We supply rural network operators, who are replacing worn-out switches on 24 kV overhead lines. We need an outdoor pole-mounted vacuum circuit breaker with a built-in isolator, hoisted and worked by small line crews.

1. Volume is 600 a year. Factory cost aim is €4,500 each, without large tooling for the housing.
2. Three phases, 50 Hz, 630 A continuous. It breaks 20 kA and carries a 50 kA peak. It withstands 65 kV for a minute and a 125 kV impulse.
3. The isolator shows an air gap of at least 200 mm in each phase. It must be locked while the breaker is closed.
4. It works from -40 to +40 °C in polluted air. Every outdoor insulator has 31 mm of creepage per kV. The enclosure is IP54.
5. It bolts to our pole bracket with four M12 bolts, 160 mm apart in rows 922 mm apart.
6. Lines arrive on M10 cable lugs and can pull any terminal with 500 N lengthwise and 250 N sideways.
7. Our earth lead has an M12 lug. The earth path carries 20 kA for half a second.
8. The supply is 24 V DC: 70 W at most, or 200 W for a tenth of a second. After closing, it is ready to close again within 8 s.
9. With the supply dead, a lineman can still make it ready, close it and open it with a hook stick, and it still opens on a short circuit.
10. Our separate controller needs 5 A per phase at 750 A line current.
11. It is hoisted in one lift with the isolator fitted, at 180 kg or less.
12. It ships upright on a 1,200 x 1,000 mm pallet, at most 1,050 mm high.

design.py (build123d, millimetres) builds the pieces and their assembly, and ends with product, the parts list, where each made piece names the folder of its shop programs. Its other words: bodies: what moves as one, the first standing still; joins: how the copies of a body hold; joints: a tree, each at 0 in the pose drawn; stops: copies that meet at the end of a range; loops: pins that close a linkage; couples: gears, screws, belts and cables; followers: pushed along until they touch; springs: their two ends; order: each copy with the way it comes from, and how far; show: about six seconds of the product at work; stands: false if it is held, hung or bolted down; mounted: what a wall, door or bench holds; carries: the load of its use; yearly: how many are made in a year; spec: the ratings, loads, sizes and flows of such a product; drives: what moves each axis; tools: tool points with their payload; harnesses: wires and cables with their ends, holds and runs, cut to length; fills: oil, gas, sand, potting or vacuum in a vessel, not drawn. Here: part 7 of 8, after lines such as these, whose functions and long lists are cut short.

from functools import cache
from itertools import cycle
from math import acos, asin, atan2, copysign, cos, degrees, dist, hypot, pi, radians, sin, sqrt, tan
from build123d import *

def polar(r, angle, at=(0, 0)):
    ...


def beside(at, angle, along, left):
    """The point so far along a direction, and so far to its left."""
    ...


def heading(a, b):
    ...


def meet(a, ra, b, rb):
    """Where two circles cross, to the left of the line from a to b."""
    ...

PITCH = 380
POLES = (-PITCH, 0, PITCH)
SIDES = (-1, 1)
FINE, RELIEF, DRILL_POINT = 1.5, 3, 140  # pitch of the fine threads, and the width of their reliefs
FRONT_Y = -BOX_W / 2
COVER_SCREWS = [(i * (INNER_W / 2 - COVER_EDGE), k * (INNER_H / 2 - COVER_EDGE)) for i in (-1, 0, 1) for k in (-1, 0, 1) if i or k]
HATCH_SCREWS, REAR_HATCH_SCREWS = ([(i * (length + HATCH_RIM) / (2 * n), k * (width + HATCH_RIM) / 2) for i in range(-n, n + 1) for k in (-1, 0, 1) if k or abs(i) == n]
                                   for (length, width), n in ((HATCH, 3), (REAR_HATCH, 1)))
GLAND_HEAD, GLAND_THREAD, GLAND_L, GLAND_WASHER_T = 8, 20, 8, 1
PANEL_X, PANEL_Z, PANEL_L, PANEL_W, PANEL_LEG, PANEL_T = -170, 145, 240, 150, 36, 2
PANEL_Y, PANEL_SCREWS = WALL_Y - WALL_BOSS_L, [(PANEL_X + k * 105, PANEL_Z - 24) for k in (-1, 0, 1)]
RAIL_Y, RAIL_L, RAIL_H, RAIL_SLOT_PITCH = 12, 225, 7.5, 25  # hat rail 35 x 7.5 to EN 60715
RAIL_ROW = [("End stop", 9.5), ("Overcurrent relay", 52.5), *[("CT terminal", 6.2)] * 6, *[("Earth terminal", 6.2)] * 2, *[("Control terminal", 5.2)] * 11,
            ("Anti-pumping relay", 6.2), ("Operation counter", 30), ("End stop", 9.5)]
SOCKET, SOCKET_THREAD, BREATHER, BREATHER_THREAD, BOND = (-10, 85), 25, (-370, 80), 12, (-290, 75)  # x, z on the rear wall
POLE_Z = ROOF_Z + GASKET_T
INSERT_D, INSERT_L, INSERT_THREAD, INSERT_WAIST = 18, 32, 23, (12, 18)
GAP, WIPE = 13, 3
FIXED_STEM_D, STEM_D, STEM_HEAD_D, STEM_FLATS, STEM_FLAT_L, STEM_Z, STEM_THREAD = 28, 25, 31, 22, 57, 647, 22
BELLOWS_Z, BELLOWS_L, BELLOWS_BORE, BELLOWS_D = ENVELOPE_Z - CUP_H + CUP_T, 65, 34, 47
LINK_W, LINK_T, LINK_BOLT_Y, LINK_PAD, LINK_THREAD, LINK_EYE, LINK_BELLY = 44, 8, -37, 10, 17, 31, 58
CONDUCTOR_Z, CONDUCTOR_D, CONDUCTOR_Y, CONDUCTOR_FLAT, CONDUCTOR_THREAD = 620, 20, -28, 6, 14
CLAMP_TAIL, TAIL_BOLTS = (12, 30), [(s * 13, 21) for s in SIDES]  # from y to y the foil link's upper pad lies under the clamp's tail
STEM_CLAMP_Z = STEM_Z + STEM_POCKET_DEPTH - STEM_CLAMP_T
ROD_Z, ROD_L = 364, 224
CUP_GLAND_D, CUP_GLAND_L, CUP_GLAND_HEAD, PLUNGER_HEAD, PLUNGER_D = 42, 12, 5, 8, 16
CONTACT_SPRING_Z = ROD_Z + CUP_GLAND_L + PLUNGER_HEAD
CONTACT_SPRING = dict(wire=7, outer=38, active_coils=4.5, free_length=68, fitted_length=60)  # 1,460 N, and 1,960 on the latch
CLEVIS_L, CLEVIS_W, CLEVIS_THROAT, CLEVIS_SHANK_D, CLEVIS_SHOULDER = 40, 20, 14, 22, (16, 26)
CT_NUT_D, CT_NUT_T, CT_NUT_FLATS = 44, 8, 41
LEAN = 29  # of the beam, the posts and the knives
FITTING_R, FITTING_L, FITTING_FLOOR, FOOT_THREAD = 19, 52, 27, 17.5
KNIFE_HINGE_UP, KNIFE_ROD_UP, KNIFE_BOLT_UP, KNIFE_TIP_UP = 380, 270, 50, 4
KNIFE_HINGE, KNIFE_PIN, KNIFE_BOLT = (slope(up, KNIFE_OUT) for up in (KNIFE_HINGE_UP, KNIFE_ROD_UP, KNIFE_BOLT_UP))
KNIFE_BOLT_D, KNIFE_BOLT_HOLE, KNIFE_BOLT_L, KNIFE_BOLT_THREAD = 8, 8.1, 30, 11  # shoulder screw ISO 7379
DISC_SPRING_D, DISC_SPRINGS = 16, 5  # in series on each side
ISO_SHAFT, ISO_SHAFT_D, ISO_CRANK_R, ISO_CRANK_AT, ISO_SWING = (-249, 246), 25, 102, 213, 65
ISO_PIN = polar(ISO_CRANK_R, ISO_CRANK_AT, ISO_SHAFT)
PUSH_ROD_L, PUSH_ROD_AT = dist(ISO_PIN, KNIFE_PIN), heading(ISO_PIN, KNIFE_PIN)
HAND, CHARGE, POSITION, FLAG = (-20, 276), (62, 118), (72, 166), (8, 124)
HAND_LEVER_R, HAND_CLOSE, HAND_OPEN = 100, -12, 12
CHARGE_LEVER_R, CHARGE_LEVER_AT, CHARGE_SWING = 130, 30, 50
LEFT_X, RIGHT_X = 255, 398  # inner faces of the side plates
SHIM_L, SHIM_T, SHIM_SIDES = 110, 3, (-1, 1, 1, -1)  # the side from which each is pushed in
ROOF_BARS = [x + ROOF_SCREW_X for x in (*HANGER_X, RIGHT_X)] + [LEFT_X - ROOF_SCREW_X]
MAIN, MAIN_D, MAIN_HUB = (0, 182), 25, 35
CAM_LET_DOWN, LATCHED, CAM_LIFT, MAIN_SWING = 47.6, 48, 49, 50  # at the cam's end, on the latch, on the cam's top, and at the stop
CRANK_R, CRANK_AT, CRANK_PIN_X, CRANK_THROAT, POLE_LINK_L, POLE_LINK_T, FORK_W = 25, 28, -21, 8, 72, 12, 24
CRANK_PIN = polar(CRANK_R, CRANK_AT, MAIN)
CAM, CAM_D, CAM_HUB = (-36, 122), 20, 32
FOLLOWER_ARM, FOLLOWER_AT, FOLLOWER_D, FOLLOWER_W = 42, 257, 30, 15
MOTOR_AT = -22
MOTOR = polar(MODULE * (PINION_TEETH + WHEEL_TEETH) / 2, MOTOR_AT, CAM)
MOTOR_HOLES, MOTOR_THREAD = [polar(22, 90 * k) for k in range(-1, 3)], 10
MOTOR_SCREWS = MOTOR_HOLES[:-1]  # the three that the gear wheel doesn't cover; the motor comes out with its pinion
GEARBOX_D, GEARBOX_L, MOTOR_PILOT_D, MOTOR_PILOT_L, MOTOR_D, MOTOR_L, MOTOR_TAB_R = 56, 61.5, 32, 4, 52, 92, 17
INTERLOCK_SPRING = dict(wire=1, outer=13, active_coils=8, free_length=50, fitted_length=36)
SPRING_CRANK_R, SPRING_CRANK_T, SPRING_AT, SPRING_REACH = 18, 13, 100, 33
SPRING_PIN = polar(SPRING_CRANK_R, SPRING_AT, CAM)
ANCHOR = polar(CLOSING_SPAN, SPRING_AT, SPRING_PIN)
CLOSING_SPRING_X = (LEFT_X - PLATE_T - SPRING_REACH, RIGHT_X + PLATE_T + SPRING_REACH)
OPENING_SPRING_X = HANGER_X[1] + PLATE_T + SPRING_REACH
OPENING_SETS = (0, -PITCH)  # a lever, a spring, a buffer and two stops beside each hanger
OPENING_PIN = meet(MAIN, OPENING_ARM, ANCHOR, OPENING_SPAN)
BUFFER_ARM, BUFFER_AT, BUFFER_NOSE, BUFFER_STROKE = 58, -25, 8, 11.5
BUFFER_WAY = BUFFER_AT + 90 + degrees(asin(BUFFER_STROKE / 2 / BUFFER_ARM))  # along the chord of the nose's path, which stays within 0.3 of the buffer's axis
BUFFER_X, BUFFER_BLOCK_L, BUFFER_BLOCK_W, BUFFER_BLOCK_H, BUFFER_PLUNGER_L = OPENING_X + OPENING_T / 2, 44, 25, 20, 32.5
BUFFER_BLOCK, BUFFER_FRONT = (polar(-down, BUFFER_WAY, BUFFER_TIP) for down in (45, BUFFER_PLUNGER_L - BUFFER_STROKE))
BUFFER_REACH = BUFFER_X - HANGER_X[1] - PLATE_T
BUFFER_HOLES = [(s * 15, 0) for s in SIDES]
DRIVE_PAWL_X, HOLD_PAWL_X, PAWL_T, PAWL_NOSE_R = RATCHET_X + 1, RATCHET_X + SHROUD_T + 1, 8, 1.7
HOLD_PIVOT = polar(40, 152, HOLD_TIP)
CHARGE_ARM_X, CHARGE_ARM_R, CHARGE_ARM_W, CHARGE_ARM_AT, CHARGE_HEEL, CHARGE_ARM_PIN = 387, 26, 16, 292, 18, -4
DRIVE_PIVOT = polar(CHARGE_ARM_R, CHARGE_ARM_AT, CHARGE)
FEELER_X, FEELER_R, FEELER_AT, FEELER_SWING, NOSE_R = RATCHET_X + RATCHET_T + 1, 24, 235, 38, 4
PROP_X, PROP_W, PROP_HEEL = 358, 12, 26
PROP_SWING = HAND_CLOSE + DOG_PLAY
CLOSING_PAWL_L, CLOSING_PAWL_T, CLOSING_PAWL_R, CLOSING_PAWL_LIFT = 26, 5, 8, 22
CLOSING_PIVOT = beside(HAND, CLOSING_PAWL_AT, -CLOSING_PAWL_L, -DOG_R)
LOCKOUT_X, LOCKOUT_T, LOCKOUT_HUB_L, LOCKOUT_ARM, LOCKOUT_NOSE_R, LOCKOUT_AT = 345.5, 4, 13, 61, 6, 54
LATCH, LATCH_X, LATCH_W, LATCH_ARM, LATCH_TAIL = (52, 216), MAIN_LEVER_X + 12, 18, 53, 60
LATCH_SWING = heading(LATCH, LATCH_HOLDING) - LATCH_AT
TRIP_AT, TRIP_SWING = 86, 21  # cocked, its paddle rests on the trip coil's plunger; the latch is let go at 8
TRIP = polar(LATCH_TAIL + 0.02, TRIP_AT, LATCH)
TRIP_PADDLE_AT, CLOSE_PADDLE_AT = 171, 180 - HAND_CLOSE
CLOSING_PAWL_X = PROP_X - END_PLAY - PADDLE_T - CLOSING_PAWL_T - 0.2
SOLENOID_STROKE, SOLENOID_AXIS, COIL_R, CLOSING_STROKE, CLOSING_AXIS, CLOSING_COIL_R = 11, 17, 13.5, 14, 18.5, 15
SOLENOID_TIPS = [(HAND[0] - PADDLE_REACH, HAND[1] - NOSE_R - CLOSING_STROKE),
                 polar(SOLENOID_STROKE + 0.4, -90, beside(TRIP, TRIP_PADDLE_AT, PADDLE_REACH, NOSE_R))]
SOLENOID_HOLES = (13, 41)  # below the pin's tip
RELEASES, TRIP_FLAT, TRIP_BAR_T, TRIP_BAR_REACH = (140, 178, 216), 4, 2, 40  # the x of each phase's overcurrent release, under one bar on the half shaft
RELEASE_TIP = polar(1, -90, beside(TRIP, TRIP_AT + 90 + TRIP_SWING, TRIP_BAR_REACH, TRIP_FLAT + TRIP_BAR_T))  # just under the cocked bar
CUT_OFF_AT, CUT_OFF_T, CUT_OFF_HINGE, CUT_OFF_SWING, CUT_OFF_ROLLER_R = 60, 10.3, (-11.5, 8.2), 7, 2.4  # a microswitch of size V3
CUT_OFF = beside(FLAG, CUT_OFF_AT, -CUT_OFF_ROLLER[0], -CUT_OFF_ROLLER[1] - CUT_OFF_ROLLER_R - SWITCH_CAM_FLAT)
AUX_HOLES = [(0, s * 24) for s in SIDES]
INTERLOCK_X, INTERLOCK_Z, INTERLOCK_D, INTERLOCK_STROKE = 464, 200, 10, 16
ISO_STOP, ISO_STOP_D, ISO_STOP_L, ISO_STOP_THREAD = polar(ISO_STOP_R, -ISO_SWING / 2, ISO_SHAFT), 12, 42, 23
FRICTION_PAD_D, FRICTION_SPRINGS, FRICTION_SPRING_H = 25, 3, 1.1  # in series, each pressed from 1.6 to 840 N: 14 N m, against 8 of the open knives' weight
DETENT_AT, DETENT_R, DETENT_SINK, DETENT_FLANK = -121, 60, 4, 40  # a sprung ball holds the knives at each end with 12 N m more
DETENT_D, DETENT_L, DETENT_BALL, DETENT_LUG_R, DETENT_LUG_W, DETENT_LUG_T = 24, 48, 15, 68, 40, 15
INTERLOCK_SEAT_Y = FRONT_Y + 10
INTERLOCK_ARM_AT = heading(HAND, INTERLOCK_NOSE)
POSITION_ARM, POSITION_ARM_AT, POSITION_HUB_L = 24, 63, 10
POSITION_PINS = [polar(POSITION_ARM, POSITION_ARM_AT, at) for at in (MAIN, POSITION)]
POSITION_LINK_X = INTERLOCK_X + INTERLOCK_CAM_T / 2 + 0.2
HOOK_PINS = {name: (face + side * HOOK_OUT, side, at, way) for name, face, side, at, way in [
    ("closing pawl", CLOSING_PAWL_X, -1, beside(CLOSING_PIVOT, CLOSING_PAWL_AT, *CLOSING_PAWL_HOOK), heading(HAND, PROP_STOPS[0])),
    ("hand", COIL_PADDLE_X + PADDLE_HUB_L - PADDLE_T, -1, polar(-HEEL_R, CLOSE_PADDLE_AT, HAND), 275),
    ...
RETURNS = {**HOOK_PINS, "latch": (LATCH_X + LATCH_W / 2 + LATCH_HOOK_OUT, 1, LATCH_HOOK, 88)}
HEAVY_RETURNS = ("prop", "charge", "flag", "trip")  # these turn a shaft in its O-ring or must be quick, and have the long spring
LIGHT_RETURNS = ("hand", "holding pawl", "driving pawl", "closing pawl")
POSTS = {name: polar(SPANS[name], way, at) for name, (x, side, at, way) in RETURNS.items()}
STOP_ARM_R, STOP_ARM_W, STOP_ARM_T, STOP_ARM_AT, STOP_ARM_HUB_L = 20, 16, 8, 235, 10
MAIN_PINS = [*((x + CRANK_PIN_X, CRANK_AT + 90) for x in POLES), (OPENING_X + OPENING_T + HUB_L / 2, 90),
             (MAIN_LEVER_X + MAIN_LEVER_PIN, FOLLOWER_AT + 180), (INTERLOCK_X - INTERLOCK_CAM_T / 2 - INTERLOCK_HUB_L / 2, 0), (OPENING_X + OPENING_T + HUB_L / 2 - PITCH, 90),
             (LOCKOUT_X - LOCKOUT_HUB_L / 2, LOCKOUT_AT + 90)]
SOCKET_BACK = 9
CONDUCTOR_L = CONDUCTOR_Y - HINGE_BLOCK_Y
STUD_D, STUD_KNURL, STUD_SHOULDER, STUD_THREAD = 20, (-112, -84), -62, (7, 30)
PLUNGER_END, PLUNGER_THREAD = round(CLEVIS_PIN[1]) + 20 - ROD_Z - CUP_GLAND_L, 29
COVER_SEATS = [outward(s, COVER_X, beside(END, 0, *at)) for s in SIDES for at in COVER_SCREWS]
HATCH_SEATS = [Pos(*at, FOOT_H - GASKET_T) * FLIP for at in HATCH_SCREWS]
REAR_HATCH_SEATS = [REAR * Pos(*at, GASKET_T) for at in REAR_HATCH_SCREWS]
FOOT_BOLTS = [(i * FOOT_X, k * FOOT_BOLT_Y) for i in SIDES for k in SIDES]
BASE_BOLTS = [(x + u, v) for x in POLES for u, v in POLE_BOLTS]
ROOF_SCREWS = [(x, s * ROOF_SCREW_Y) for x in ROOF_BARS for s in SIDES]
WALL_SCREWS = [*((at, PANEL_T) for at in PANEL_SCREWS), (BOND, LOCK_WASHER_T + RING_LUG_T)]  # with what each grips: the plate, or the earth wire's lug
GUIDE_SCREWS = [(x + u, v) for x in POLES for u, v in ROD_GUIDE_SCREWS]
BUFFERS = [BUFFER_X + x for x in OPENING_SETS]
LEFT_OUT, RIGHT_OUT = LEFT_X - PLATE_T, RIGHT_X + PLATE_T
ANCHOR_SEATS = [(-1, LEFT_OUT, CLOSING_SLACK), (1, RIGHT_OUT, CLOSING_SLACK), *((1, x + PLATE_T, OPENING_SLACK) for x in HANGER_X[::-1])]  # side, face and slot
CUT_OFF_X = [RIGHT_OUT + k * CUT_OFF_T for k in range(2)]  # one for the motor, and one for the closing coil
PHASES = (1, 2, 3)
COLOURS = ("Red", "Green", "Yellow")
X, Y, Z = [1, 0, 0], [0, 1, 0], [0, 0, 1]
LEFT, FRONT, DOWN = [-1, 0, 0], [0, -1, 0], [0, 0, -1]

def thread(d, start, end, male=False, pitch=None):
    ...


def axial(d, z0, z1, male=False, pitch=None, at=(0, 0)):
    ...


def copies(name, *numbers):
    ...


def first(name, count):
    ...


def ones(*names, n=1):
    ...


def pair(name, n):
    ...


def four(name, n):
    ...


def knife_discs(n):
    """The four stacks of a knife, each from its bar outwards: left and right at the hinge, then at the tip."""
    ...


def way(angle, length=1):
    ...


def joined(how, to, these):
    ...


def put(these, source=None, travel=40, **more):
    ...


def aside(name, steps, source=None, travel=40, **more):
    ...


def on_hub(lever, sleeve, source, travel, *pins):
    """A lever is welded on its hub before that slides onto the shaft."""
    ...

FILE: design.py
THREADS = {
    "Earth stud": [axial(12, 2, 20, True)], "Isolator stop": [axial(ISO_STOP_D, ISO_STOP_L, ISO_STOP_L - ISO_STOP_THREAD, True)],
    "Shaft gland": [axial(GLAND_THREAD, -FINE, -GLAND_L, True, FINE)], "Shaft gland nut": [axial(GLAND_THREAD, 0, 3.5, pitch=FINE)],
    "Lead gland": [axial(16, 0, -9, True, 1.5)], "Lead gland nut": [axial(16, 0, 3, pitch=1.5)],
    **dict.fromkeys(("Control socket", "CT socket"), [axial(SOCKET_THREAD, 0, -SOCKET_BACK, True, FINE)]),
    **dict.fromkeys(("Control socket nut", "CT socket nut"), [axial(SOCKET_THREAD, 0, 3.5, pitch=FINE)]),
    "Detent": [axial(DETENT_D, DETENT_L, 0, True)], "Detent lug": [axial(DETENT_D, DETENT_LUG_T, 0)],
    "Breather": [axial(BREATHER_THREAD, 0, -9, True, FINE)], "Breather nut": [axial(BREATHER_THREAD, 0, 3, pitch=FINE)],
    "Knife bolt": [axial(6, -KNIFE_BOLT_L, -KNIFE_BOLT_L - KNIFE_BOLT_THREAD, True)], "Guide stud": [axial(4, 1, 10, True)], "Guide nut": [axial(4, 0, 5)],
    "Fixed stem insert": [axial(10, 0, STEM_THREAD)], "Moving stem insert": [axial(12, 0, STEM_THREAD)], "Rod stud": [axial(12, *STUD_THREAD, True)],  # the stud with thread lock
    "Pole insert": [axial(10, 0, INSERT_THREAD)], "Post foot": [axial(12, 0, FOOT_THREAD)],
    "Spring cup": [axial(CUP_GLAND_D, 0, CUP_GLAND_L, pitch=FINE)], "Cup gland": [axial(CUP_GLAND_D, RELIEF, CUP_GLAND_L, True, FINE)],
    "Plunger": [axial(12, PLUNGER_END, PLUNGER_END + PLUNGER_THREAD, True)], "Clevis": [axial(12, CLEVIS_L, CLEVIS_THROAT)],
    "Lower conductor": [axial(CONDUCTOR_D, CONDUCTOR_L, CONDUCTOR_L - CONDUCTOR_THREAD, True, FINE)], "CT nut": [axial(CONDUCTOR_D, 0, CT_NUT_T, pitch=FINE)],
    "Charging motor gearbox": [axial(5, 0, -MOTOR_THREAD, at=at) for at in MOTOR_HOLES],
    **dict.fromkeys(("Closing solenoid", "Release solenoid", "Overcurrent release"), [axial(4, 0, 3, at=(0, -y)) for y in SOLENOID_HOLES]),
    "Auxiliary switch": [axial(4, 0, -6, at=at) for at in AUX_HOLES],
    "Buffer": [axial(14, -3, -63.4, True, 1.5)], "Buffer nut": [axial(14, 0, 5, pitch=1.5)],
    "Buffer block": [thread(14, *([0, s * BUFFER_BLOCK_H / 2, BUFFER_REACH] for s in SIDES), pitch=1.5),
                     *(axial(6, 0, BUFFER_BLOCK_W, at=at) for at in BUFFER_HOLES)],
}

BODIES = {
    "frame": ["Hood-1"],
    "camshaft": [*ones("Camshaft", "Closing cam", "Flywheel", "Ratchet wheel", "Sprag clutch", "Gear wheel", "Roller stud", "Stud clip", "Stop roller", "Stop bearing", "Stop bearing needles"),
                 *first("Spring crank", 2), *first("Crank pin", 2), *first("Spring sheave", 2), *first("Sheave bearing", 2), *first("Sheave bearing needles", 2),
                 *first("Sheave clip", 2), *ones("Clutch sleeve", "Clutch pin", "Clutch key", "Backstop key", "Backstop bearing inner ring"), *first("Cam cross pin", 5)],
    "motor": ones("Charging motor shaft", "Motor key", "Pinion", "Pinion screw"),
    "main shaft": [*ones("Main shaft", "Main lever", "Cam follower", "Follower pin", "Follower pin clip", "Lockout cam", "Interlock cam", "Position pin", "Position pin clip"),
                   *first("Pole crank", 3), *first("Link pin", 3), *first("Link pin clip", 3), *first("Opening lever", 2), *first("Opening hub", 2), *first("Lever pin", 2), *first("Main cross pin", len(MAIN_PINS))],
    **{f"link {n}": ones("Pole link", n=n) for n in PHASES},
    **{f"plunger {n}": [*ones("Plunger", "Clevis", "Clevis nut", n=n), *ones("Link pin", "Link pin clip", n=n + 3)] for n in PHASES},
    **{f"contact {n}": [*ones("Moving stem", "Moving stem insert", "Moving contact", "Bellows shield", "Stem clamp", "Stem washer", "Rod stud", "Drive rod", "Spring cup", "Cup gland", n=n),
                        *pair("Tail bolt", n), *pair("Tail bolt washer", n), *pair("Tail nut washer", n), *pair("Tail nut", n)] for n in PHASES},
    "latch": ones("Latch", "Latch hook pin", "Latch pin", "Latch pin clip", "Roller", "Latch bearing", "Latch bearing needles"),
    "trip": [*ones("Trip shaft", "Trip bar"), *first("Trip bar screw", 2), *copies("Paddle", 2, 3), *copies("Paddle hub", 2, 3), *first("Trip cross pin", 2)],
    "hand": [*ones("Hand shaft", "Hand lever", "Lever hub", "Paddle", "Release finger", "Pawl pin", "Pawl pin clip", "Stop arm", "Interlock arm"), *copies("Paddle hub", 1, 4, 5), *first("Hand cross pin", 5)],
    "prop": ones("Closing prop", "Dog pin"),
    "closing pawl": ["Closing pawl-1"],
    "charge": [*ones("Charging shaft", "Charging lever", "Charging arm", "Short stud"), *ones("Lever hub", "Stud clip", n=2), *first("Charging cross pin", 2)],
    "driving pawl": ["Driving pawl-1"],
    "holding pawl": ["Holding pawl-1"],
    "closing plunger": ["Closing plunger-1"],
    "trip plunger": ["Solenoid plunger-1"],
    **{f"release plunger {n}": ones("Release plunger", n=n) for n in PHASES},
    **{f"cut-off lever {n}": ones("Cut-off switch lever", n=n) for n in (1, 2)},
    "position": [*ones("Position shaft", "Position crank", "Position cross pin", "Pointer", "Pointer screw", "Auxiliary switch rotor"), *ones("Position pin", "Position pin clip", n=2)],
    "position link": ["Position link-1"],
    "flag": [*ones("Flag shaft", "Feeler", "Switch cam"), *first("Flag cross pin", 2), *ones("Pointer", "Pointer screw", n=2)],
    **{f"buffer {n}": ones("Buffer rod", n=n) for n in (1, 2)},
    "interlock": ones("Interlock rod", "Interlock tappet", "Tappet pin"),
    "detent": ["Detent ball-1"],
    "isolator shaft": [*ones("Isolator shaft", "Interlock sector", "Sector hub", "Flange hub", "Lever flange"), *first("Crank hub", 3), *first("Crank arm", 6), *first("Isolator cross pin", 5),
                       *first("Flange bolt", 4), *first("Flange nut", 4), *copies("Rod pin", 1, 3, 5), *copies("Rod pin clip", 1, 3, 5)],
    **{f"push rod {n}": [*ones("Push rod core", "Push rod skin", n=n), *pair("Rod eye", n)] for n in PHASES},

    **{f"knife {n}": [*pair("Knife bar", n), *pair("Knife bolt", n), *pair("Knife washer", n), *pair("Knife nut", n), *knife_discs(n),
                      *pair("Knife spacer", n), f"Knife stay-{n}", f"{colour} knife cap-1", *ones("Rod pin", "Rod pin clip", n=2 * n)] for n, colour in zip(PHASES, COLOURS)},
}
BODIES |= {body: [*BODIES[body], f"Hook pin-{n}"] for n, body in enumerate(HOOK_PINS, 1)}
SPRUNG = [*ones("Closing pawl", "Paddle"), "Paddle-3", *ones("Closing prop", "Holding pawl", "Driving pawl", "Charging arm", "Feeler")]
RETURN_SPRINGS = {body: f"{name}-{n}" for name, bodies in (("Return spring", LIGHT_RETURNS), ("Long return spring", HEAVY_RETURNS), ("Latch spring", ["latch"]))
                  for n, body in enumerate(bodies, 1)}
RIGHT_POSTS = [*first("Short post", 2), *first("Long post", 4), *first("Prop stop", 2)]
RIGHT_STUDS = [*first("Charging stop", 2), "Long stud-1"]
BLIND_NUTS = iter(first("Blind nut", len(COVER_SEATS + HATCH_SEATS + REAR_HATCH_SEATS)))
LEFT_NUTS, RIGHT_NUTS, FLOOR_NUTS, REAR_NUTS = ([next(BLIND_NUTS) for _ in screws] for screws in (COVER_SCREWS, COVER_SCREWS, HATCH_SCREWS, REAR_HATCH_SCREWS))

JOINS = [
    *([f"Hook pin-{n}", lever, "press"] for n, lever in enumerate(SPRUNG, 1)), ["Latch hook pin-1", "Latch-1", "press"],
    *joined("weld", "Hood-1", ["Floor-1", *first("End frame", 2), *first("Roof bar", 4), *first("Lifting lug", 4), *ones("Interlock guide", "Lead duct")]), *joined("weld", "Floor-1", first("Wall boss", 4)),  # MIG
    ["Earth stud-1", "Right foot-1", "weld"], *joined("weld", "Hood-1", first("Lacing bar", 3)), ["Lacing bar-4", "Floor-1", "weld"],  # stud and spot welds
    *joined("weld", "End frame-1", LEFT_NUTS), *joined("weld", "End frame-2", RIGHT_NUTS), *joined("weld", "Floor-1", FLOOR_NUTS + REAR_NUTS),  # ring projection welds
    *joined("weld", "Floor-1", first("Foot bolt", 4)),  # round their heads, for a tight floor
    *([f"Earth pad-{n}", wall, "weld"] for n, wall in enumerate(("Hood-1", "Cheek-2", "Floor-1"), 1)),
    *joined("clamp", "Terminal rail-1", first("End stop", 2)),  # by their own screws
    *(join for n in (1, 2) for join in joined("weld", f"Wall bar-{n}", ["Hood-1", f"End frame-{n}"])), *joined("weld", "Beam-1", [*first("Post sleeve", 3), *first("Beam lug", 2), "Beam stiffener-1"]),
    *(join for n in (1, 2) for join in joined("weld", f"Cheek-{n}", ["Beam-1", "Beam stiffener-1", f"Strap-{n}", f"Frame flange-{n}", f"Cheek boss-{n}"])),
    *([f"Strap-{n}", f"Frame flange-{n}", "weld"] for n in (1, 2)), *joined("weld", "Cheek-2", ones("Stop plate", "Guide steady", "Detent lug")),
    *joined("weld", "Stop plate-1", ones("Isolator stop", "Guide steady")),
    *joined("weld", "Beam-1", first("Strap", 2)),  # butt welds, ground flush
    *([f"Isolator bush-{n}", f"Cheek boss-{n}", "press"] for n in (1, 2)),
    ["Interlock sector-1", "Sector hub-1", "weld"], ["Lever flange-1", "Flange hub-1", "weld"],
    *joined("weld", "Lever tube-1", ones("Hook lever", "Tube flange")), *(["Hook lever-1", lug, "rests"] for lug in first("Beam lug", 2)),
    ["Hand lever-1", "Lever hub-1", "weld"], ["Charging lever-1", "Lever hub-2", "weld"],
    *joined("weld", "Left plate-1", ["Main boss-4", "Backstop boss-1", "Tension post-1"]), *joined("weld", "Right plate-1", ["Main boss-3", "Cam boss-1", "Tension post-2"]),
    *joined("weld", "Hanger-1", ["Main boss-1", "Tension post-4"]), *joined("weld", "Hanger-2", ["Main boss-2", "Tension post-3"]),
    *joined("weld", "Hanger-2", pair("Main stop", 1)), *joined("weld", "Hanger-1", pair("Main stop", 2)), *joined("weld", "Right plate-1", RIGHT_STUDS + first("Hand stop", 2)),
    *([f"Main bearing-{n}", f"Main boss-{n}", "press"] for n in range(1, 5)), ["Cam bearing-1", "Cam boss-1", "press"], ["Backstop bearing-1", "Backstop boss-1", "press"],
    *joined("press", "Left plate-1", [*first("Spindle bush", 4), "Short post-3"]),
    *joined("press", "Right plate-1", [*copies("Spindle bush", *range(5, 10)), *RIGHT_POSTS]),
    *joined("press", "Sprag clutch-1", ones("Clutch sleeve", "Gear wheel")), ["Clutch pin-1", "Camshaft-1", "press"], ["Latch bearing-1", "Roller-1", "press"],
    *(["Tappet pin-1", seat, "press"] for seat in ones("Interlock tappet", "Interlock rod")),
    ["Roller stud-1", "Ratchet wheel-1", "press"], ["Stop bearing-1", "Stop roller-1", "press"], ["Short stud-1", "Charging arm-1", "press"], ["Dog pin-1", "Closing prop-1", "press"],
    *([lever, f"Paddle hub-{n}", "weld"] for n, lever in enumerate([*first("Paddle", 3), "Release finger-1", "Interlock arm-1"], 1)),
    *([*ones(*names, n=n), how] for n in (1, 2) for *names, how in (("Opening lever", "Opening hub", "weld"), ("Lever pin", "Opening lever", "press"), ("Crank pin", "Spring crank", "press"),
                                                                       ("Sheave bearing", "Spring sheave", "press"))),
    *([f"{name} cross pin-{n}", seat, "press"] for name, hubs in {
        "Main": [*first("Pole crank", 3), *ones("Opening hub", "Main lever", "Interlock cam"), "Opening hub-2", "Lockout cam-1"],
        "Cam": [*ones("Spring crank", "Closing cam", "Ratchet wheel"), "Spring crank-2", "Flywheel-1"],
        "Hand": [*copies("Paddle hub", 1, 4), "Lever hub-1", "Stop arm-1", "Paddle hub-5"], "Trip": copies("Paddle hub", 2, 3), "Charging": ["Charging arm-1", "Lever hub-2"],
        "Position": ["Position crank-1"], "Flag": ones("Feeler", "Switch cam"), "Isolator": [*first("Crank hub", 3), "Sector hub-1", "Flange hub-1"]}.items()
      for n, hub in enumerate(hubs, 1) for seat in (hub, "Camshaft-1" if name == "Cam" else f"{name} shaft-1")),
    *(join for n, colour in zip(PHASES, COLOURS) for join in [
        *joined("braze", f"Envelope-{n}", [*copies("End cup", n, n + 3), f"Arc shield-{n}"]),  # the interrupter is pickled, then brazed shut in a vacuum furnace
        *joined("braze", f"Fixed stem-{n}", [f"End cup-{n + 3}", *ones("Fixed contact", "Fixed stem insert", n=n)]),
        *joined("braze", f"Moving stem-{n}", ones("Moving contact", "Moving stem insert", "Bellows shield", n=n)),
        [f"Bellows-{n}", f"End cup-{n}", "braze"], [f"Getter-{n}", f"End cup-{n + 3}", "weld"], *joined("weld", f"End cup-{n}", pair("Guide stud", n)),  # the bellows' other end is brazed to its shield
        [f"Conductor head-{n}", f"Lower conductor-{n}", "solder"],  # a silver braze by torch
        [f"Plunger bush-{n}", f"Rod guide-{n}", "press"],
        *([f"Cushion-{n}", insert, "overmould"] for insert in [*ones("Envelope", "Fixed stem", n=n), *copies("End cup", n, n + 3)]),
        *([f"Pole body-{n}", insert, "overmould"] for insert in [*ones("Cushion", "Fixed stem", "Lower conductor", "Conductor head", n=n), *four("Pole insert", n)]),
        *([f"Pole skin-{n}", insert, "overmould"] for insert in ones("Pole body", "Fixed stem", n=n)),
        *([f"Drive rod-{n}", insert, "overmould"] for insert in ones("Rod stud", "Spring cup", n=n)),
        [f"{colour} pole cap-1", f"Terminal screw-{n}", "press"],
        [f"CT skin-{n}", f"CT body-{n}", "overmould"], [f"CT winding-{n}", f"CT core-{n}", "glue"],  # wound on over tape, and bonded by the casting's resin
        *([f"CT body-{n}", insert, "overmould"] for insert in ones("CT core", "CT winding", "Tail tube", n=n)),
        *([f"Lead union-{n}", tube, "crimp"] for tube in ones("Tail tube", "Lead bend", n=n)), [f"Lead gland-{n}", f"Lead bend-{n}", "crimp"],  # nuts squeeze their ferrules onto the tubes
        *joined("crimp", f"Post core-{n}", ones("Post foot", "Post head", n=n)),
        *([f"Post skin-{n}", insert, "overmould"] for insert in ones("Post core", "Post foot", "Post head", n=n)),
        *joined("crimp", f"Push rod core-{n}", pair("Rod eye", n)),
        *([f"Push rod skin-{n}", insert, "overmould"] for insert in [f"Push rod core-{n}", *pair("Rod eye", n)]),
        [f"Hinge block-{n}", f"Lower conductor-{n}", "clamp"],
        *joined("weld", f"Crank hub-{n}", pair("Crank arm", n))]),
]


def hinge(name, moves, x, at, span=None, on="frame", axis=X, **more):
    return {"name": name, "type": "hinge", "on": on, "moves": moves, "at": [x, *at], "axis": axis, **({"range": span} if span else {}), **more}


def slide(name, moves, at, axis, span, on="frame", **more):
    return {"name": name, "type": "slide", "on": on, "moves": moves, "at": at, "axis": axis, "range": span, **more}


KNIFE_OPEN_PIN = meet(polar(ISO_CRANK_R, ISO_CRANK_AT - ISO_SWING, ISO_SHAFT), PUSH_ROD_L, KNIFE_HINGE, KNIFE_HINGE_UP - KNIFE_ROD_UP)
KNIFE_SWING = LEAN + 180 - heading(KNIFE_HINGE, KNIFE_OPEN_PIN)
JOINTS = [
    hinge("camshaft", "camshaft", RIGHT_X, CAM, axis=LEFT, after={"hand lever": HAND_CLOSE}),
    hinge("motor", "motor", LEFT_OUT, MOTOR),
    hinge("breaker", "main shaft", RIGHT_X, MAIN, [0, MAIN_SWING], holds_by=ones("Roller", "Main lever")),
    *(joint for n, x in zip(PHASES, POLES) for joint in [
        hinge(f"link {n}", f"link {n}", x, CRANK_PIN, on="main shaft"),
        slide(f"rod {n}", f"plunger {n}", [x, 0, POLE_Z], Z, [0, GAP + WIPE]),
        slide(f"wipe {n}", f"contact {n}", [x, 0, ROD_Z], Z, [-WIPE, 0], on=f"plunger {n}")]),
    hinge("latch", "latch", LATCH_X, LATCH, [0, LATCH_SWING]),
    hinge("half shaft", "trip", RIGHT_X, TRIP, [0, TRIP_SWING]),
    hinge("hand lever", "hand", RIGHT_X, HAND, [HAND_CLOSE, HAND_OPEN]),
    hinge("closing pawl", "closing pawl", CLOSING_PAWL_X + CLOSING_PAWL_T / 2, CLOSING_PIVOT, [0, CLOSING_PAWL_LIFT], on="hand"),
    hinge("prop", "prop", PROP_X + 4, HAND, [PROP_SWING, 0]),
    hinge("charging lever", "charge", RIGHT_X, CHARGE, [0, CHARGE_SWING], axis=LEFT),
    hinge("driving pawl", "driving pawl", DRIVE_PAWL_X + 4, DRIVE_PIVOT, [-5, 65], on="charge"),
    hinge("holding pawl", "holding pawl", HOLD_PAWL_X + 4, HOLD_PIVOT, [-2, 12]),
    slide("closing coil", "closing plunger", [LEFT_X + CLOSING_AXIS, *SOLENOID_TIPS[0]], Z, [0, CLOSING_STROKE], after={"hand lever": HAND_CLOSE}),
    slide("trip coil", "trip plunger", [LEFT_X + SOLENOID_AXIS, *SOLENOID_TIPS[1]], Z, [0, SOLENOID_STROKE]),
    *(slide(f"release {n}", f"release plunger {n}", [x, *RELEASE_TIP], Z, [0, SOLENOID_STROKE]) for n, x in zip(PHASES, RELEASES)),
    *(hinge(f"cut-off {n}", f"cut-off lever {n}", x + CUT_OFF_T / 2, beside(CUT_OFF, CUT_OFF_AT, *CUT_OFF_HINGE), [0, CUT_OFF_SWING], axis=LEFT) for n, x in enumerate(CUT_OFF_X, 1)),
    hinge("position pointer", "position", RIGHT_X, POSITION, [0, MAIN_SWING]),
    hinge("position link", "position link", POSITION_LINK_X, POSITION_PINS[0], on="main shaft"),
    hinge("charge pointer", "flag", RIGHT_X, FLAG, [-FEELER_SWING, 0]),
    *(slide(f"buffer {n}", f"buffer {n}", [x, *BUFFER_FRONT], way(BUFFER_WAY), [0, BUFFER_STROKE]) for n, x in enumerate(BUFFERS, 1)),
    slide("interlock", "interlock", [INTERLOCK_X, FRONT_Y, INTERLOCK_Z], FRONT, [0, INTERLOCK_STROKE]),
    slide("detent", "detent", [INTERLOCK_X, *polar(DETENT_LUG_R, DETENT_AT, ISO_SHAFT)], way(DETENT_AT + 180), [-DETENT_SINK - 0.5, 0.5]),
    hinge("isolator", "isolator shaft", 0, ISO_SHAFT, [0, ISO_SWING], axis=LEFT, holds_by=["Friction pad-2", "Interlock sector-1"]),
    *(joint for n, x in zip(PHASES, POLES) for joint in [
        hinge(f"push rod {n}", f"push rod {n}", x, ISO_PIN, on="isolator shaft"),
        hinge(f"knife {n}", f"knife {n}", x, KNIFE_HINGE, [0, KNIFE_SWING], axis=LEFT)]),
]

FOLLOWERS = [{"joint": joint, "between": between, "toward": sense} for joint, between, sense in [
    *((f"wipe {n}", ones("Moving contact", "Fixed contact", n=n), 1) for n in PHASES),
    ("latch", ones("Roller", "Main lever"), 1),
    ("half shaft", ones("Trip shaft", "Latch"), 1),
    ("closing pawl", ones("Closing pawl", "Lockout cam"), -1),
    ("prop", ones("Dog pin", "Closing pawl"), 1),
    ("driving pawl", ones("Driving pawl", "Ratchet wheel"), -1),
    ("holding pawl", ones("Holding pawl", "Ratchet wheel"), -1),
    ("charge pointer", ones("Feeler", "Ratchet wheel"), -1),
    *((f"cut-off {n}", [f"Cut-off switch lever-{n}", "Switch cam-1"], -1) for n in (1, 2)),
    ("detent", ones("Detent ball", "Interlock sector"), 1),
    *((f"buffer {n}", ones("Buffer rod", "Opening lever", n=n), 1) for n in (1, 2)),
    ("interlock", ones("Interlock tappet", "Interlock cam", "Interlock arm"), -1)]]

SPRINGS = [{"copy": copy, "from": start, "to": end} for copy, start, end in [
    *((f"Closing spring-{n}", ["camshaft", [x, *SPRING_PIN]], ["frame", [x, *ANCHOR]]) for n, x in enumerate(CLOSING_SPRING_X, 1)),
    *((f"Opening spring-{n}", ["main shaft", [OPENING_SPRING_X + x, *OPENING_PIN]], ["frame", [OPENING_SPRING_X + x, *ANCHOR]]) for n, x in enumerate(OPENING_SETS, 1)),
    *((f"Contact spring-{n}", [f"plunger {n}", [x, 0, CONTACT_SPRING_Z]], [f"contact {n}", [x, 0, CONTACT_SPRING_Z + CONTACT_SPRING["fitted_length"]]]) for n, x in zip(PHASES, POLES)),
    *((f"Bellows-{n}", ["frame", [x, 0, BELLOWS_Z]], [f"contact {n}", [x, 0, BELLOWS_Z + BELLOWS_L]]) for n, x in zip(PHASES, POLES)),
    *((f"Foil link-{n}", ["frame", [x, LINK_BOLT_Y + LINK_PAD, CONDUCTOR_Z - CONDUCTOR_FLAT]], [f"contact {n}", [x, CLAMP_TAIL[1], STEM_CLAMP_Z]]) for n, x in zip(PHASES, POLES)),
    *((RETURN_SPRINGS[body], [body, [x, *at]], ["frame", [x, *POSTS[body]]]) for body, (x, _, at, _) in RETURNS.items()),
    ("Interlock spring-1", ["frame", [INTERLOCK_X, INTERLOCK_SEAT_Y, INTERLOCK_Z]], ["interlock", [INTERLOCK_X, INTERLOCK_SEAT_Y + INTERLOCK_SPRING["fitted_length"], INTERLOCK_Z]])]]

BY_HATCH = [[0, -50, 0], [0, 0, -120]]  # from the rear wall out through the floor
BOX_STEPS = [
    put("Hood-1"), put([*first("Lacing bar", 3), *first("Wall bar", 2), "Lead duct-1"], Y), put(first("Roof bar", 4), DOWN, 300), put(ones("Interlock guide", "Earth pad"), FRONT),
    put("End frame-1", LEFT), put(LEFT_NUTS, LEFT), put("End frame-2", X), put(RIGHT_NUTS, X),
    *aside("floor", [put("Floor-1"), put([*first("Wall boss", 4), "Lacing bar-4"], FRONT), put(FLOOR_NUTS, DOWN), put([*REAR_NUTS, "Earth pad-3"], Y)], way(-45), 60), put(first("Lifting lug", 4), Z),
    put("Left foot-1", DOWN), *aside("right foot", [put("Right foot-1"), put("Earth stud-1", X)], DOWN),
    *(put(f"Foot bolt-{n}", path=[[0, 0, 50], [-x / 2, -y, 0], [0, 0, -150]]) for n, (x, y) in enumerate(FOOT_BOLTS, 1)),
    put(first("Foot washer", 4), DOWN, 22), put(first("Foot nut", 4), DOWN, 20),
    put("Earth washer-1", path=[[0, 0, 21], [50, 0, 0]]), put("Earth nut-1", path=[[0, 0, 19], [50, 0, 0]]),
    put(first("Lead gland", 3), FRONT), put(first("Lead gland nut", 3), path=[[0, 60, 0], [0, 0, -260]]),
    put(ones("Control socket", "CT socket", "Breather"), Y), put(ones("Control socket nut", "CT socket nut", "Breather nut"), path=BY_HATCH),
    *(put(copy, Y) for copy in ("Earth washer-2", "Earth spring washer-3", "Earth bolt-3")),
]

RAIL_UNITS = [f"{name}-{[unit for unit, _ in RAIL_ROW[:k + 1]].count(name)}" for k, (name, _) in enumerate(RAIL_ROW)]
PANEL_STEPS = [
    *aside("terminal plate", [put("Terminal plate-1"), put("Terminal rail-1", DOWN), put(first("Rail screw", 2), DOWN), put(first("Rail nut", 2), Z),
                              *(put(unit, X, RAIL_L) for unit in RAIL_UNITS)], path=[[0, PANEL_W / 2 - PANEL_Y, 0], [0, 0, -160]]),
    *(put(copies, path=[[0, -26, 0], [0, 0, -140]]) for copies in ("Earth lock washer-1", first("Wall washer", len(WALL_SCREWS)), first("Wall screw", len(WALL_SCREWS)))),
]


def anchor_steps(n):
    """The anchor stays low in its slot until its spring is hooked on; then the tension screw draws it up, and the bolt is tightened."""
    side = ANCHOR_SEATS[n - 1][0]
    return [put(f"Spring anchor-{n}", [side, 0, 0]), *(put(copy, [-side, 0, 0]) for copy in ones("Anchor washer", "Anchor bolt", n=n)), put(f"Tension screw-{n}", way(SPRING_AT + 180), 48)]


def opening_steps(n, hanger, travel):
    """An opening lever, the hanger with its stops and buffer, the spring between them, and that pole's crank."""
    return [
        *on_hub(f"Opening lever-{n}", f"Opening hub-{n}", LEFT, travel, f"Lever pin-{n}"), put(f"Main cross pin-{3 * n + 1}", Z),
        *aside(f"hanger {hanger}", [
            put(f"Hanger-{hanger}"), put([f"Main boss-{hanger}", f"Tension post-{n + 2}", *pair("Main stop", n)], X), put(f"Main bearing-{hanger}", X), *anchor_steps(n + 2),
            put(f"Buffer block-{n}", X), put(pair("Buffer screw", n), LEFT), put(ones("Buffer", "Buffer rod", n=n), way(BUFFER_WAY), 60), put(f"Buffer nut-{n}", way(BUFFER_WAY + 180))], LEFT, travel),
        put(f"Opening spring-{n}", X), put(f"Pole crank-{hanger}", LEFT, travel), put(f"Main cross pin-{hanger}", way(CRANK_AT + 90)),
    ]


DRIVE_STEPS = [
    put("Left plate-1"), put(["Main boss-4", "Backstop boss-1", "Tension post-1"], LEFT), put("Main bearing-4", LEFT), put(ones("Backstop bearing", "Backstop bearing inner ring"), LEFT),
    put([*first("Spindle bush", 4), "Short post-3"], X), *anchor_steps(1),
    *aside("motor", [put(ones("Charging motor", "Charging motor gearbox", "Charging motor shaft")), put("Motor key-1", way(MOTOR_AT)), put("Pinion-1", X),
                     put("Pinion screw-1", way(MOTOR_AT + 90))], LEFT, 60), put(first("Motor screw", len(MOTOR_SCREWS)), X),
    put(ones("Closing solenoid", "Closing plunger"), X), put(ones("Release solenoid", "Solenoid plunger"), X), put(first("Solenoid screw", 4), LEFT),
    put(ones("Auxiliary switch", "Auxiliary switch rotor"), LEFT), put(first("Switch screw", 2), X),
    *aside("camshaft", [
        put("Camshaft-1"), put("Closing cam-1", X, 150), put("Cam cross pin-2", Z),
        put("Clutch sleeve-1", LEFT, 60), put("Clutch pin-1", Z), put("Clutch key-1", Y), put("Sprag clutch-1", LEFT, 60), put("Gear wheel-1", LEFT, 60), put("Backstop key-1", Z, 60)], X, 80),
    *aside("main shaft", [
        put("Main lever-1"), put("Cam follower-1", DOWN), put("Follower pin-1", LEFT), put("Follower pin clip-1", DOWN), put("Main shaft-1", LEFT, 200),
        put("Main cross pin-5", way(FOLLOWER_AT + 180))], X, 850),
    put("Flywheel-1", X, 150), put("Cam cross pin-5", DOWN, 80), put("Latch axle-1", X, 160),
    *aside("half shaft", [
        put("Trip shaft-1"), *on_hub("Paddle-2", "Paddle hub-2", LEFT, 160), *on_hub("Paddle-3", "Paddle hub-3", X, 80),
        put("Hook pin-3", X), put(first("Trip cross pin", 2), way(TRIP_PADDLE_AT - 90)),
        *aside("latch", [
            put("Latch-1"), *aside("latch roller", [put("Roller-1"), put(ones("Latch bearing", "Latch bearing needles"), X)], FRONT),
            put("Latch pin-1", LEFT), put("Latch pin clip-1", FRONT), put("Latch hook pin-1", X)], way(TRIP_AT - 89.5), 100)], X, 350),
    put("Latch tube-1", X, 100), put("Lockout cam-1", X, 150), put("Main cross pin-8", way(LOCKOUT_AT + 90)), put("Pole crank-3", X, 130), put("Main cross pin-3", way(CRANK_AT + 90)),
    put("Trip bar-1", way(TRIP_AT + 180), 20), put(first("Trip bar screw", 2), way(TRIP_AT + 180), 20),
    *aside("hand shaft", [
        put("Paddle hub-4"), put("Release finger-1", X), put("Hand shaft-1", X, 130), put("Hand cross pin-2", Z),
        *aside("closing pawl", [put("Closing pawl-1"), put("Hook pin-1", LEFT)], LEFT), put("Pawl pin-1", LEFT), put("Pawl pin clip-1", FRONT),
        *aside("prop", [put("Closing prop-1"), put("Dog pin-1", LEFT)], X, 180),
        put("Prop clip-1", FRONT), *on_hub("Paddle-1", "Paddle hub-1", LEFT, 40), put("Hook pin-2", LEFT), put("Hook pin-4", X), put("Hand cross pin-1", way(CLOSE_PADDLE_AT - 90))], X, 240),
    put(first("Spindle clip", 2), DOWN, 18),
    *aside("ratchet", [
        put("Ratchet wheel-1"), put("Roller stud-1", LEFT), *aside("stop roller", [put("Stop roller-1"), put(ones("Stop bearing", "Stop bearing needles"), LEFT)], LEFT), put("Stud clip-1", Y)], X, 130),
    put("Cam cross pin-3", DOWN, 80),
    *aside("charging shaft", [
        put("Charging arm-1"), put("Short stud-1", LEFT), put("Charging shaft-1", X, 170), put("Charging cross pin-1", way(CHARGE_ARM_AT + 90)),
        put("Driving pawl-1", LEFT), put("Stud clip-2", Y), put(copies("Hook pin", 6, 7), LEFT)], X, 240),
    put("Position shaft-1", X, 240), put("Spindle clip-6", Y),
    put("Pole link-3", path=[[0, 0, 26], [180, 0, 0]]), put("Link pin-3", LEFT, 30), put("Link pin clip-3", way(CRANK_AT), 15),
    put([*first("Spacer", 3), "Necked spacer-1"], X, 240),
    *aside("releases", [put("Release bracket-1"), *(put(ones("Overcurrent release", "Release plunger", n=n), Y, 90) for n in PHASES), put(first("Release screw", 6), FRONT)], LEFT, 150),
    put(first("Spacer washer", 5), LEFT, 8), put(first("Spacer screw", 5), LEFT, 20),
    *aside("right plate", [
        put("Right plate-1"), put(["Main boss-3", "Cam boss-1", "Tension post-2", *first("Hand stop", 2)], X), put(RIGHT_STUDS, LEFT), put(["Main bearing-3", "Cam bearing-1"], X),
        put([*copies("Spindle bush", *range(5, 10)), *RIGHT_POSTS], LEFT), *anchor_steps(2),
        *aside("holding pawl", [put("Holding pawl-1"), put("Hook pin-5", X)], LEFT), put("Stud clip-3", FRONT),
        *aside("flag shaft", [put("Flag shaft-1"), put("Feeler-1", LEFT), put("Hook pin-8", X), put("Flag cross pin-1", Z)], LEFT, 120), put("Spindle clip-4", Y, 18),
        put([RETURN_SPRINGS["holding pawl"], RETURN_SPRINGS["flag"]], LEFT, 60)], X, 200),
    *(put(copies(name, *range(6, 11)), X) for name in ("Spacer washer", "Spacer screw")), put(copies("Spindle clip", 3, 5), Y), put("Stop arm-1", X, 130), put("Hand cross pin-4", way(STOP_ARM_AT + 90)),
    put("Switch cam-1", X, 130), put("Flag cross pin-2", way(CUT_OFF_AT + 180), 80),
    *(put(ones("Cut-off switch", "Cut-off switch lever", n=n), way(CUT_OFF_AT - 90), 15) for n in (1, 2)), put(first("Cut-off screw", 2), X),
    *(put(RETURN_SPRINGS[body], X, 5) for body in ("latch", "trip", "prop")), *(put(RETURN_SPRINGS[body], LEFT, 4) for body in ("hand", "closing pawl", "driving pawl", "charge")),
    *(step for n, side in enumerate((LEFT, X), 1) for step in aside(f"spring crank {n}", [
        put(f"Spring crank-{n}"), put(f"Crank pin-{n}", side),
        *aside(f"sheave {n}", [put(f"Spring sheave-{n}"), put(ones("Sheave bearing", "Sheave bearing needles", n=n), side)], side), put(f"Sheave clip-{n}", FRONT)], side)),
    put(copies("Cam cross pin", 1, 4), way(SPRING_AT + 90), 80),
    put("Closing spring-1", LEFT), put("Closing spring-2", X, 120),
    put("Interlock cam-1", X, 100), put("Main cross pin-6", Y, 120), put("Position crank-1", X, 100), put("Position cross pin-1", way(POSITION_ARM_AT - 90)),
    put("Position link-1", X, 80), put(first("Position pin", 2), X, 80), put(first("Position pin clip", 2), way(POSITION_ARM_AT)),
    *on_hub("Interlock arm-1", "Paddle hub-5", X, 80), put("Hand cross pin-5", way(INTERLOCK_ARM_AT + 90)),
    *opening_steps(1, 2, 120 + PITCH), *opening_steps(2, 1, 120),
    put(first("Pole link", 2), Z, 140), put(first("Link pin", 2), LEFT), put(first("Link pin clip", 2), way(CRANK_AT)),
]


SHIM_PATHS = [[[s * 36, 0, 0], [0, 0, -6], [s * 160, 0, 0]] if abs(x) > LEFT_X else [[RELEASES[1] - x, 0, 0], [0, 0, -20], [0, 200, 0]] for x, s in zip(ROOF_BARS, SHIM_SIDES)]


def roof_screw_path(x, y):
    """Through the floor, the right end or the rear."""
    onward = [[110, 0, 0], [0, 0, -320]] if x < 0 else [[30, 0, 0], [0, -6, 0], [110, 0, 0]] if x > RIGHT_X else [[RELEASES[1] - x, 0, 0], [0, 72 - y, 0], [0, 0, -10], [0, 100, 0]]
    return [[0, 0, -19], [0, 0.7 if x > RIGHT_X else 8, 0], *onward]


def base_bolt_path(x, y):
    """A pole's bolts come through the floor; those over the mechanism, through the right end or the rear."""
    if x > RIGHT_X:
        return [[0, 0, -38], [0, 8, 0], [100, 0, 0]]
    if x > LEFT_X:
        return [[0, 0, -26], [POLES[2] - 40 - x, 0, 0], [0, 80 - y, 0], [0, 0, -26], [0, 100, 0]]
    return [[0, 0, -30], [max(x, POLES[0] - 10) - x, (-50 if y < -1 else 50) - y, 0], [0, 0, -340]]


def pole_steps(n):
    """One pole: brazed, cast, fitted with its rod, then bolted on the box and pinned to its link."""
    to_floor = [[0, 60, 0], [0, 0, -280]]
    pin_way, clip_way = ([[80, 0, 0], *to_floor], to_floor) if n < 3 else ([[160, 0, 0]], [[0, 36, 0], [0, 0, 30], [0, 200, 0]])
    return [
        put(f"Pole gasket-{n}", Z),
        *aside(f"pole {n}", [
            put(f"End cup-{n}"), put(f"Bellows-{n}", Z), put(f"Bellows shield-{n}", Z), put(f"Moving stem-{n}", Z, 100), put(f"Moving stem insert-{n}", DOWN), put(f"Moving contact-{n}", Z),
            put(f"Envelope-{n}", Z, 100), put(f"Arc shield-{n}", Z, 120),
            *aside(f"fixed end {n}", [put(f"End cup-{n + 3}"), put(f"Getter-{n}", DOWN), put(f"Fixed stem-{n}", DOWN, 50), put(f"Fixed stem insert-{n}", Z), put(f"Fixed contact-{n}", DOWN)], Z, 80),
            put(pair("Guide stud", n), DOWN),
            put(f"Cushion-{n}", in_place="poured"), *aside(f"conductor {n}", [put(f"Conductor head-{n}"), put(f"Lower conductor-{n}", FRONT)], FRONT), put(four("Pole insert", n), DOWN),
            put(f"Pole body-{n}", in_place="poured"), put(f"Pole skin-{n}", in_place="poured"),
            put(f"Stem guide-{n}", DOWN, 380), put(pair("Guide washer", n), DOWN, 380), put(pair("Guide nut", n), DOWN, 380),
            *aside(f"foil link {n}", [
                put(f"Foil link-{n}"), put(f"Stem clamp-{n}", Z), put(pair("Tail bolt washer", n), Z), put(pair("Tail nut washer", n), FRONT, 80), put(pair("Tail nut", n), FRONT, 80),
                put(pair("Tail bolt", n), Z)], path=[[0, 0, -340]]),
            put(f"Foil link washer-{n}", DOWN, 310), put(f"Foil link screw-{n}", DOWN, 310),
            *aside(f"drive rod {n}", [
                put(f"Spring cup-{n}"), put(f"Rod stud-{n}", Z), put(f"Drive rod-{n}", Z, 320),
                put(f"Contact spring-{n}", DOWN, 90), put(f"Plunger-{n}", DOWN), put(f"Cup gland-{n}", DOWN, 100), put(f"Stem washer-{n}", Z)], DOWN, 350),
            *aside(f"rod guide {n}", [put(f"Rod guide-{n}"), put(f"Plunger bush-{n}", Z)], DOWN, 70),
            put(f"Clevis nut-{n}", DOWN), put(f"Clevis-{n}", DOWN)], Z, 120),
        *(step for bolt, washer, at in zip(four("Pole bolt", n), four("Pole washer", n), BASE_BOLTS[4 * n - 4:])
          for step in aside(bolt.lower(), [put(bolt), put(washer, Z)], path=base_bolt_path(*at))),
        *(put(screw, path=base_bolt_path(*at)) for screw, at in zip(pair("Guide screw", n), GUIDE_SCREWS[2 * n - 2:])),
        put(f"Link pin-{n + 3}", path=pin_way), put(f"Link pin clip-{n + 3}", path=clip_way),
        put(f"Top terminal-{n}", Z), put(f"Terminal washer-{n}", Z), put(f"Terminal screw-{n}", Z), put(f"{COLOURS[n - 1]} pole cap-1", Z),
    ]


def ct_steps(n):
    return [
        *aside(f"CT {n}", [
            put(f"CT core-{n}"), put(f"CT winding-{n}", in_place="wound"), put(f"Tail tube-{n}", DOWN), put(f"CT body-{n}", Z, 400),
            put(f"CT skin-{n}", in_place="poured"), put(f"Lead union-{n}", DOWN), put(f"Lead bend-{n}", DOWN),
            *(put(seal, side) for seal, side in zip(pair("CT seal", n), (Y, FRONT)))], FRONT, 170),
        put(f"CT nut-{n}", FRONT), put(f"Hinge block-{n}", FRONT), *(put(washer, side) for washer, side in zip(pair("Clamp washer", n), (LEFT, X))), put(f"Clamp bolt-{n}", X), put(f"Clamp nut-{n}", LEFT),
    ]


def knife_steps(n):
    """The hinge block's clamp is tightened last, with the knife shut on its jaw, which sets it in line."""
    layers = [knife_discs(n)[k::2 * DISC_SPRINGS] for k in range(2 * DISC_SPRINGS)]
    out, into = way(LEAN + 90), way(LEAN - 90)
    low, high = pair("Rod eye", n)
    left, right = pair("Knife bar", n)
    return [
        *aside(f"post {n}", [put(f"Post core-{n}"), put(f"Post foot-{n}", into), put(f"Post head-{n}", out), put(f"Post skin-{n}", in_place="poured")], out),
        put(f"Post washer-{n}", into, 60), put(f"Post bolt-{n}", into, 60),
        put(f"Line pad-{n}", out), put(f"Jaw-{n}", out), put(pair("Pad washer", n), out, 60), put(pair("Pad screw", n), out, 60),
        *aside(f"push rod {n}", [
            put(f"Push rod core-{n}"), put(low, way(PUSH_ROD_AT + 180)), put(high, way(PUSH_ROD_AT)), put(f"Push rod skin-{n}", in_place="poured")], way(PUSH_ROD_AT)),
        put(left, LEFT), put([*pair("Knife spacer", n), f"Knife stay-{n}"], X), put(right, X),
        *(put(discs, X) for discs in layers[DISC_SPRINGS:]), put(pair("Knife bolt", n), X), *(put(discs, LEFT) for discs in layers[:DISC_SPRINGS]),
        put(pair("Knife washer", n), LEFT), put(pair("Knife nut", n), LEFT), put(f"{COLOURS[n - 1]} knife cap-1", way(LEAN + 180), 70),
        *(put(pin, X) for pin in pair("Rod pin", n)), put(pair("Rod pin clip", n), FRONT),
    ]


ISOLATOR_STEPS = [
    put("Beam-1"), put(first("Post sleeve", 3), way(LEAN - 90), 60), put("Beam stiffener-1", way(LEAN - 90), 60), put(first("Beam lug", 2), way(LEAN)),
    put("Cheek-1", LEFT), put("Cheek-2", X), put("Cheek boss-1", X), put(["Cheek boss-2", "Detent lug-1", "Earth pad-2"], LEFT),
    *aside("stop plate", [put("Stop plate-1"), put("Isolator stop-1", LEFT)], LEFT), put("Guide steady-1", LEFT),
    put(first("Frame flange", 2), Y), put(first("Strap", 2), Z), put("Isolator bush-1", LEFT), put("Isolator bush-2", X),
    put("Friction pad-1", LEFT, 50), *aside("sector", [put("Sector hub-1"), put("Interlock sector-1", X)], LEFT, 60),
    *(step for n in PHASES for step in aside(f"crank {n}", [put(f"Crank hub-{n}"), put(f"Crank arm-{2 * n - 1}", LEFT), put(f"Crank arm-{2 * n}", X)], Z, 130)),
    *aside("isolator shaft", [
        put("Flange hub-1"), put("Lever flange-1", X), put(first("Flange bolt", 4), X), put(first("Flange nut", 4), LEFT, 60),
        put("Isolator shaft-1", LEFT, 50), put("Isolator cross pin-5", Z)], X, 1000),
    put(first("Isolator cross pin", 4), way(ISO_CRANK_AT + 90), 60), *(put(copy, LEFT, 30) for copy in ("Friction pad-2", *first("Friction spring", FRICTION_SPRINGS), "Friction nut-1")),
    put(ones("Detent", "Detent ball"), way(DETENT_AT)),
]

ORDER = [
    *BOX_STEPS,
    *aside("drive", DRIVE_STEPS, X, 920),
    *(put(f"Roof shim-{n}", path=path) for n, path in enumerate(SHIM_PATHS, 1)),
    *(step for n, at in enumerate(ROOF_SCREWS, 1) for step in aside(f"roof screw {n}", [put(f"Roof screw-{n}"), put(f"Roof washer-{n}", Z)], path=roof_screw_path(*at))),
    *(step for n in PHASES for step in pole_steps(n)),
    *PANEL_STEPS,
    *(step for n in PHASES for step in ct_steps(n)),
    put("Interlock seal-1", FRONT), put("Interlock spring-1", path=[[0, 10, 0], [40, 0, 0]]), put("Interlock tappet-1", path=[[0, 0, 20], [0, -24, 0], [40, 0, 0]]),
    put("Interlock rod-1", FRONT, 150), put("Tappet pin-1", X),
    *aside("isolator frame", ISOLATOR_STEPS, FRONT, 250),
    *(put(pair(name, n), path=[[0, -30, 0], [-40 * s, 0, 0], [0, 0, -300]]) for n, s in enumerate(SIDES, 1) for name in ("Frame washer", "Frame bolt")),
    put("Bond strap-1", path=[[-6, -3, 0], [0, 0, 35], [-100, 0, 0]]),
    *(put(copy, path=[*out, [0, 0, -260]]) for n, out in enumerate(([[0, -25, 0]], [[-25, 0, 0], [-25, -15, 0]]), 1) for copy in ones("Earth spring washer", "Earth bolt", n=n)),
    *(step for n in PHASES for step in knife_steps(n)),
    put("End gasket-1", LEFT), put("End cover-1", LEFT), put(first("Cover screw", 8), LEFT),
    put("End gasket-2", X, 70),
    *aside("control cover", [
        put("Control cover-1"), put(first("Shaft gland washer", 4), X), put(first("Shaft gland", 4), X), put(first("Shaft gland nut", 4), LEFT), put(first("Shaft seal", 4), X)], X, 70),
    put(copies("Cover screw", *range(9, 17)), X),
    put(first("Pointer", 2), X, 50), put(first("Pointer screw", 2), X, 50),
    *aside("hand lever", [put("Lever hub-1"), put("Hand lever-1", X)], X), put("Hand cross pin-3", Z),
    *aside("charging lever", [put("Lever hub-2"), put("Charging lever-1", X)], X), put("Charging cross pin-2", DOWN),
    put("Hatch gasket-1", DOWN, 50), put("Hatch-1", DOWN, 50), put(first("Hatch screw", len(HATCH_SCREWS)), DOWN, 50),
    put("Rear hatch gasket-1", Y), put("Rear hatch-1", Y), put(first("Rear hatch screw", len(REAR_HATCH_SCREWS)), Y),
    *aside("hook lever", [put("Hook lever-1"), put("Lever tube-1", Z), put("Tube flange-1", Z)], path=[[0, 0, 15], [0, -75, 105], [800, 0, 0]]),
]

# ---------------------------------------------------------------- wiring
# Line: 24 kV, 630 A from each top terminal through interrupter, foil link, conductor and knife to its line pad.
# Control: 24 V DC, fused 6 A in a controller that stands apart; motor 2.2 A, closing and trip coils 5 A for 0.1 s.
# Each CT's current passes the CT socket, where the controller takes it for timed and earth-fault protection, and then the overcurrent relay, which needs no supply.
# The releases carry current only while that relay trips. Where two wires share a terminal, they share a twin ferrule.
SOCKET_NETS = {"MOTOR+": "red", "MOTOR-": "blue", "CLOSE": "brown", "TRIP": "orange", "0V": "blue", "COIL-": "blue",
               "CLOSED": "white", "OPEN": "white", "CHARGING": "white", "COMMON": "violet"}  # pins 1 to 10, to the terminals of the same numbers
CT_WIRE_SIZE, EARTH_WIRE, PAIR_D = "2.5 mm2 PTFE", "2.5 mm2 green-yellow", 5.2
PHASE_WIRES = ("brown", "black", "grey")  # IEC 60445
MOTOR_AMPS = 2.2
MOTOR_TAB_X = LEFT_OUT - GEARBOX_L - MOTOR_L - 4


def wire_end(on, by, out, pins):
    return {"on": on, "by": by, "at": [sum(values) / len(pins) for values in zip(*pins.values())], "out": out, "pins": {str(pin): list(at) for pin, at in pins.items()}}
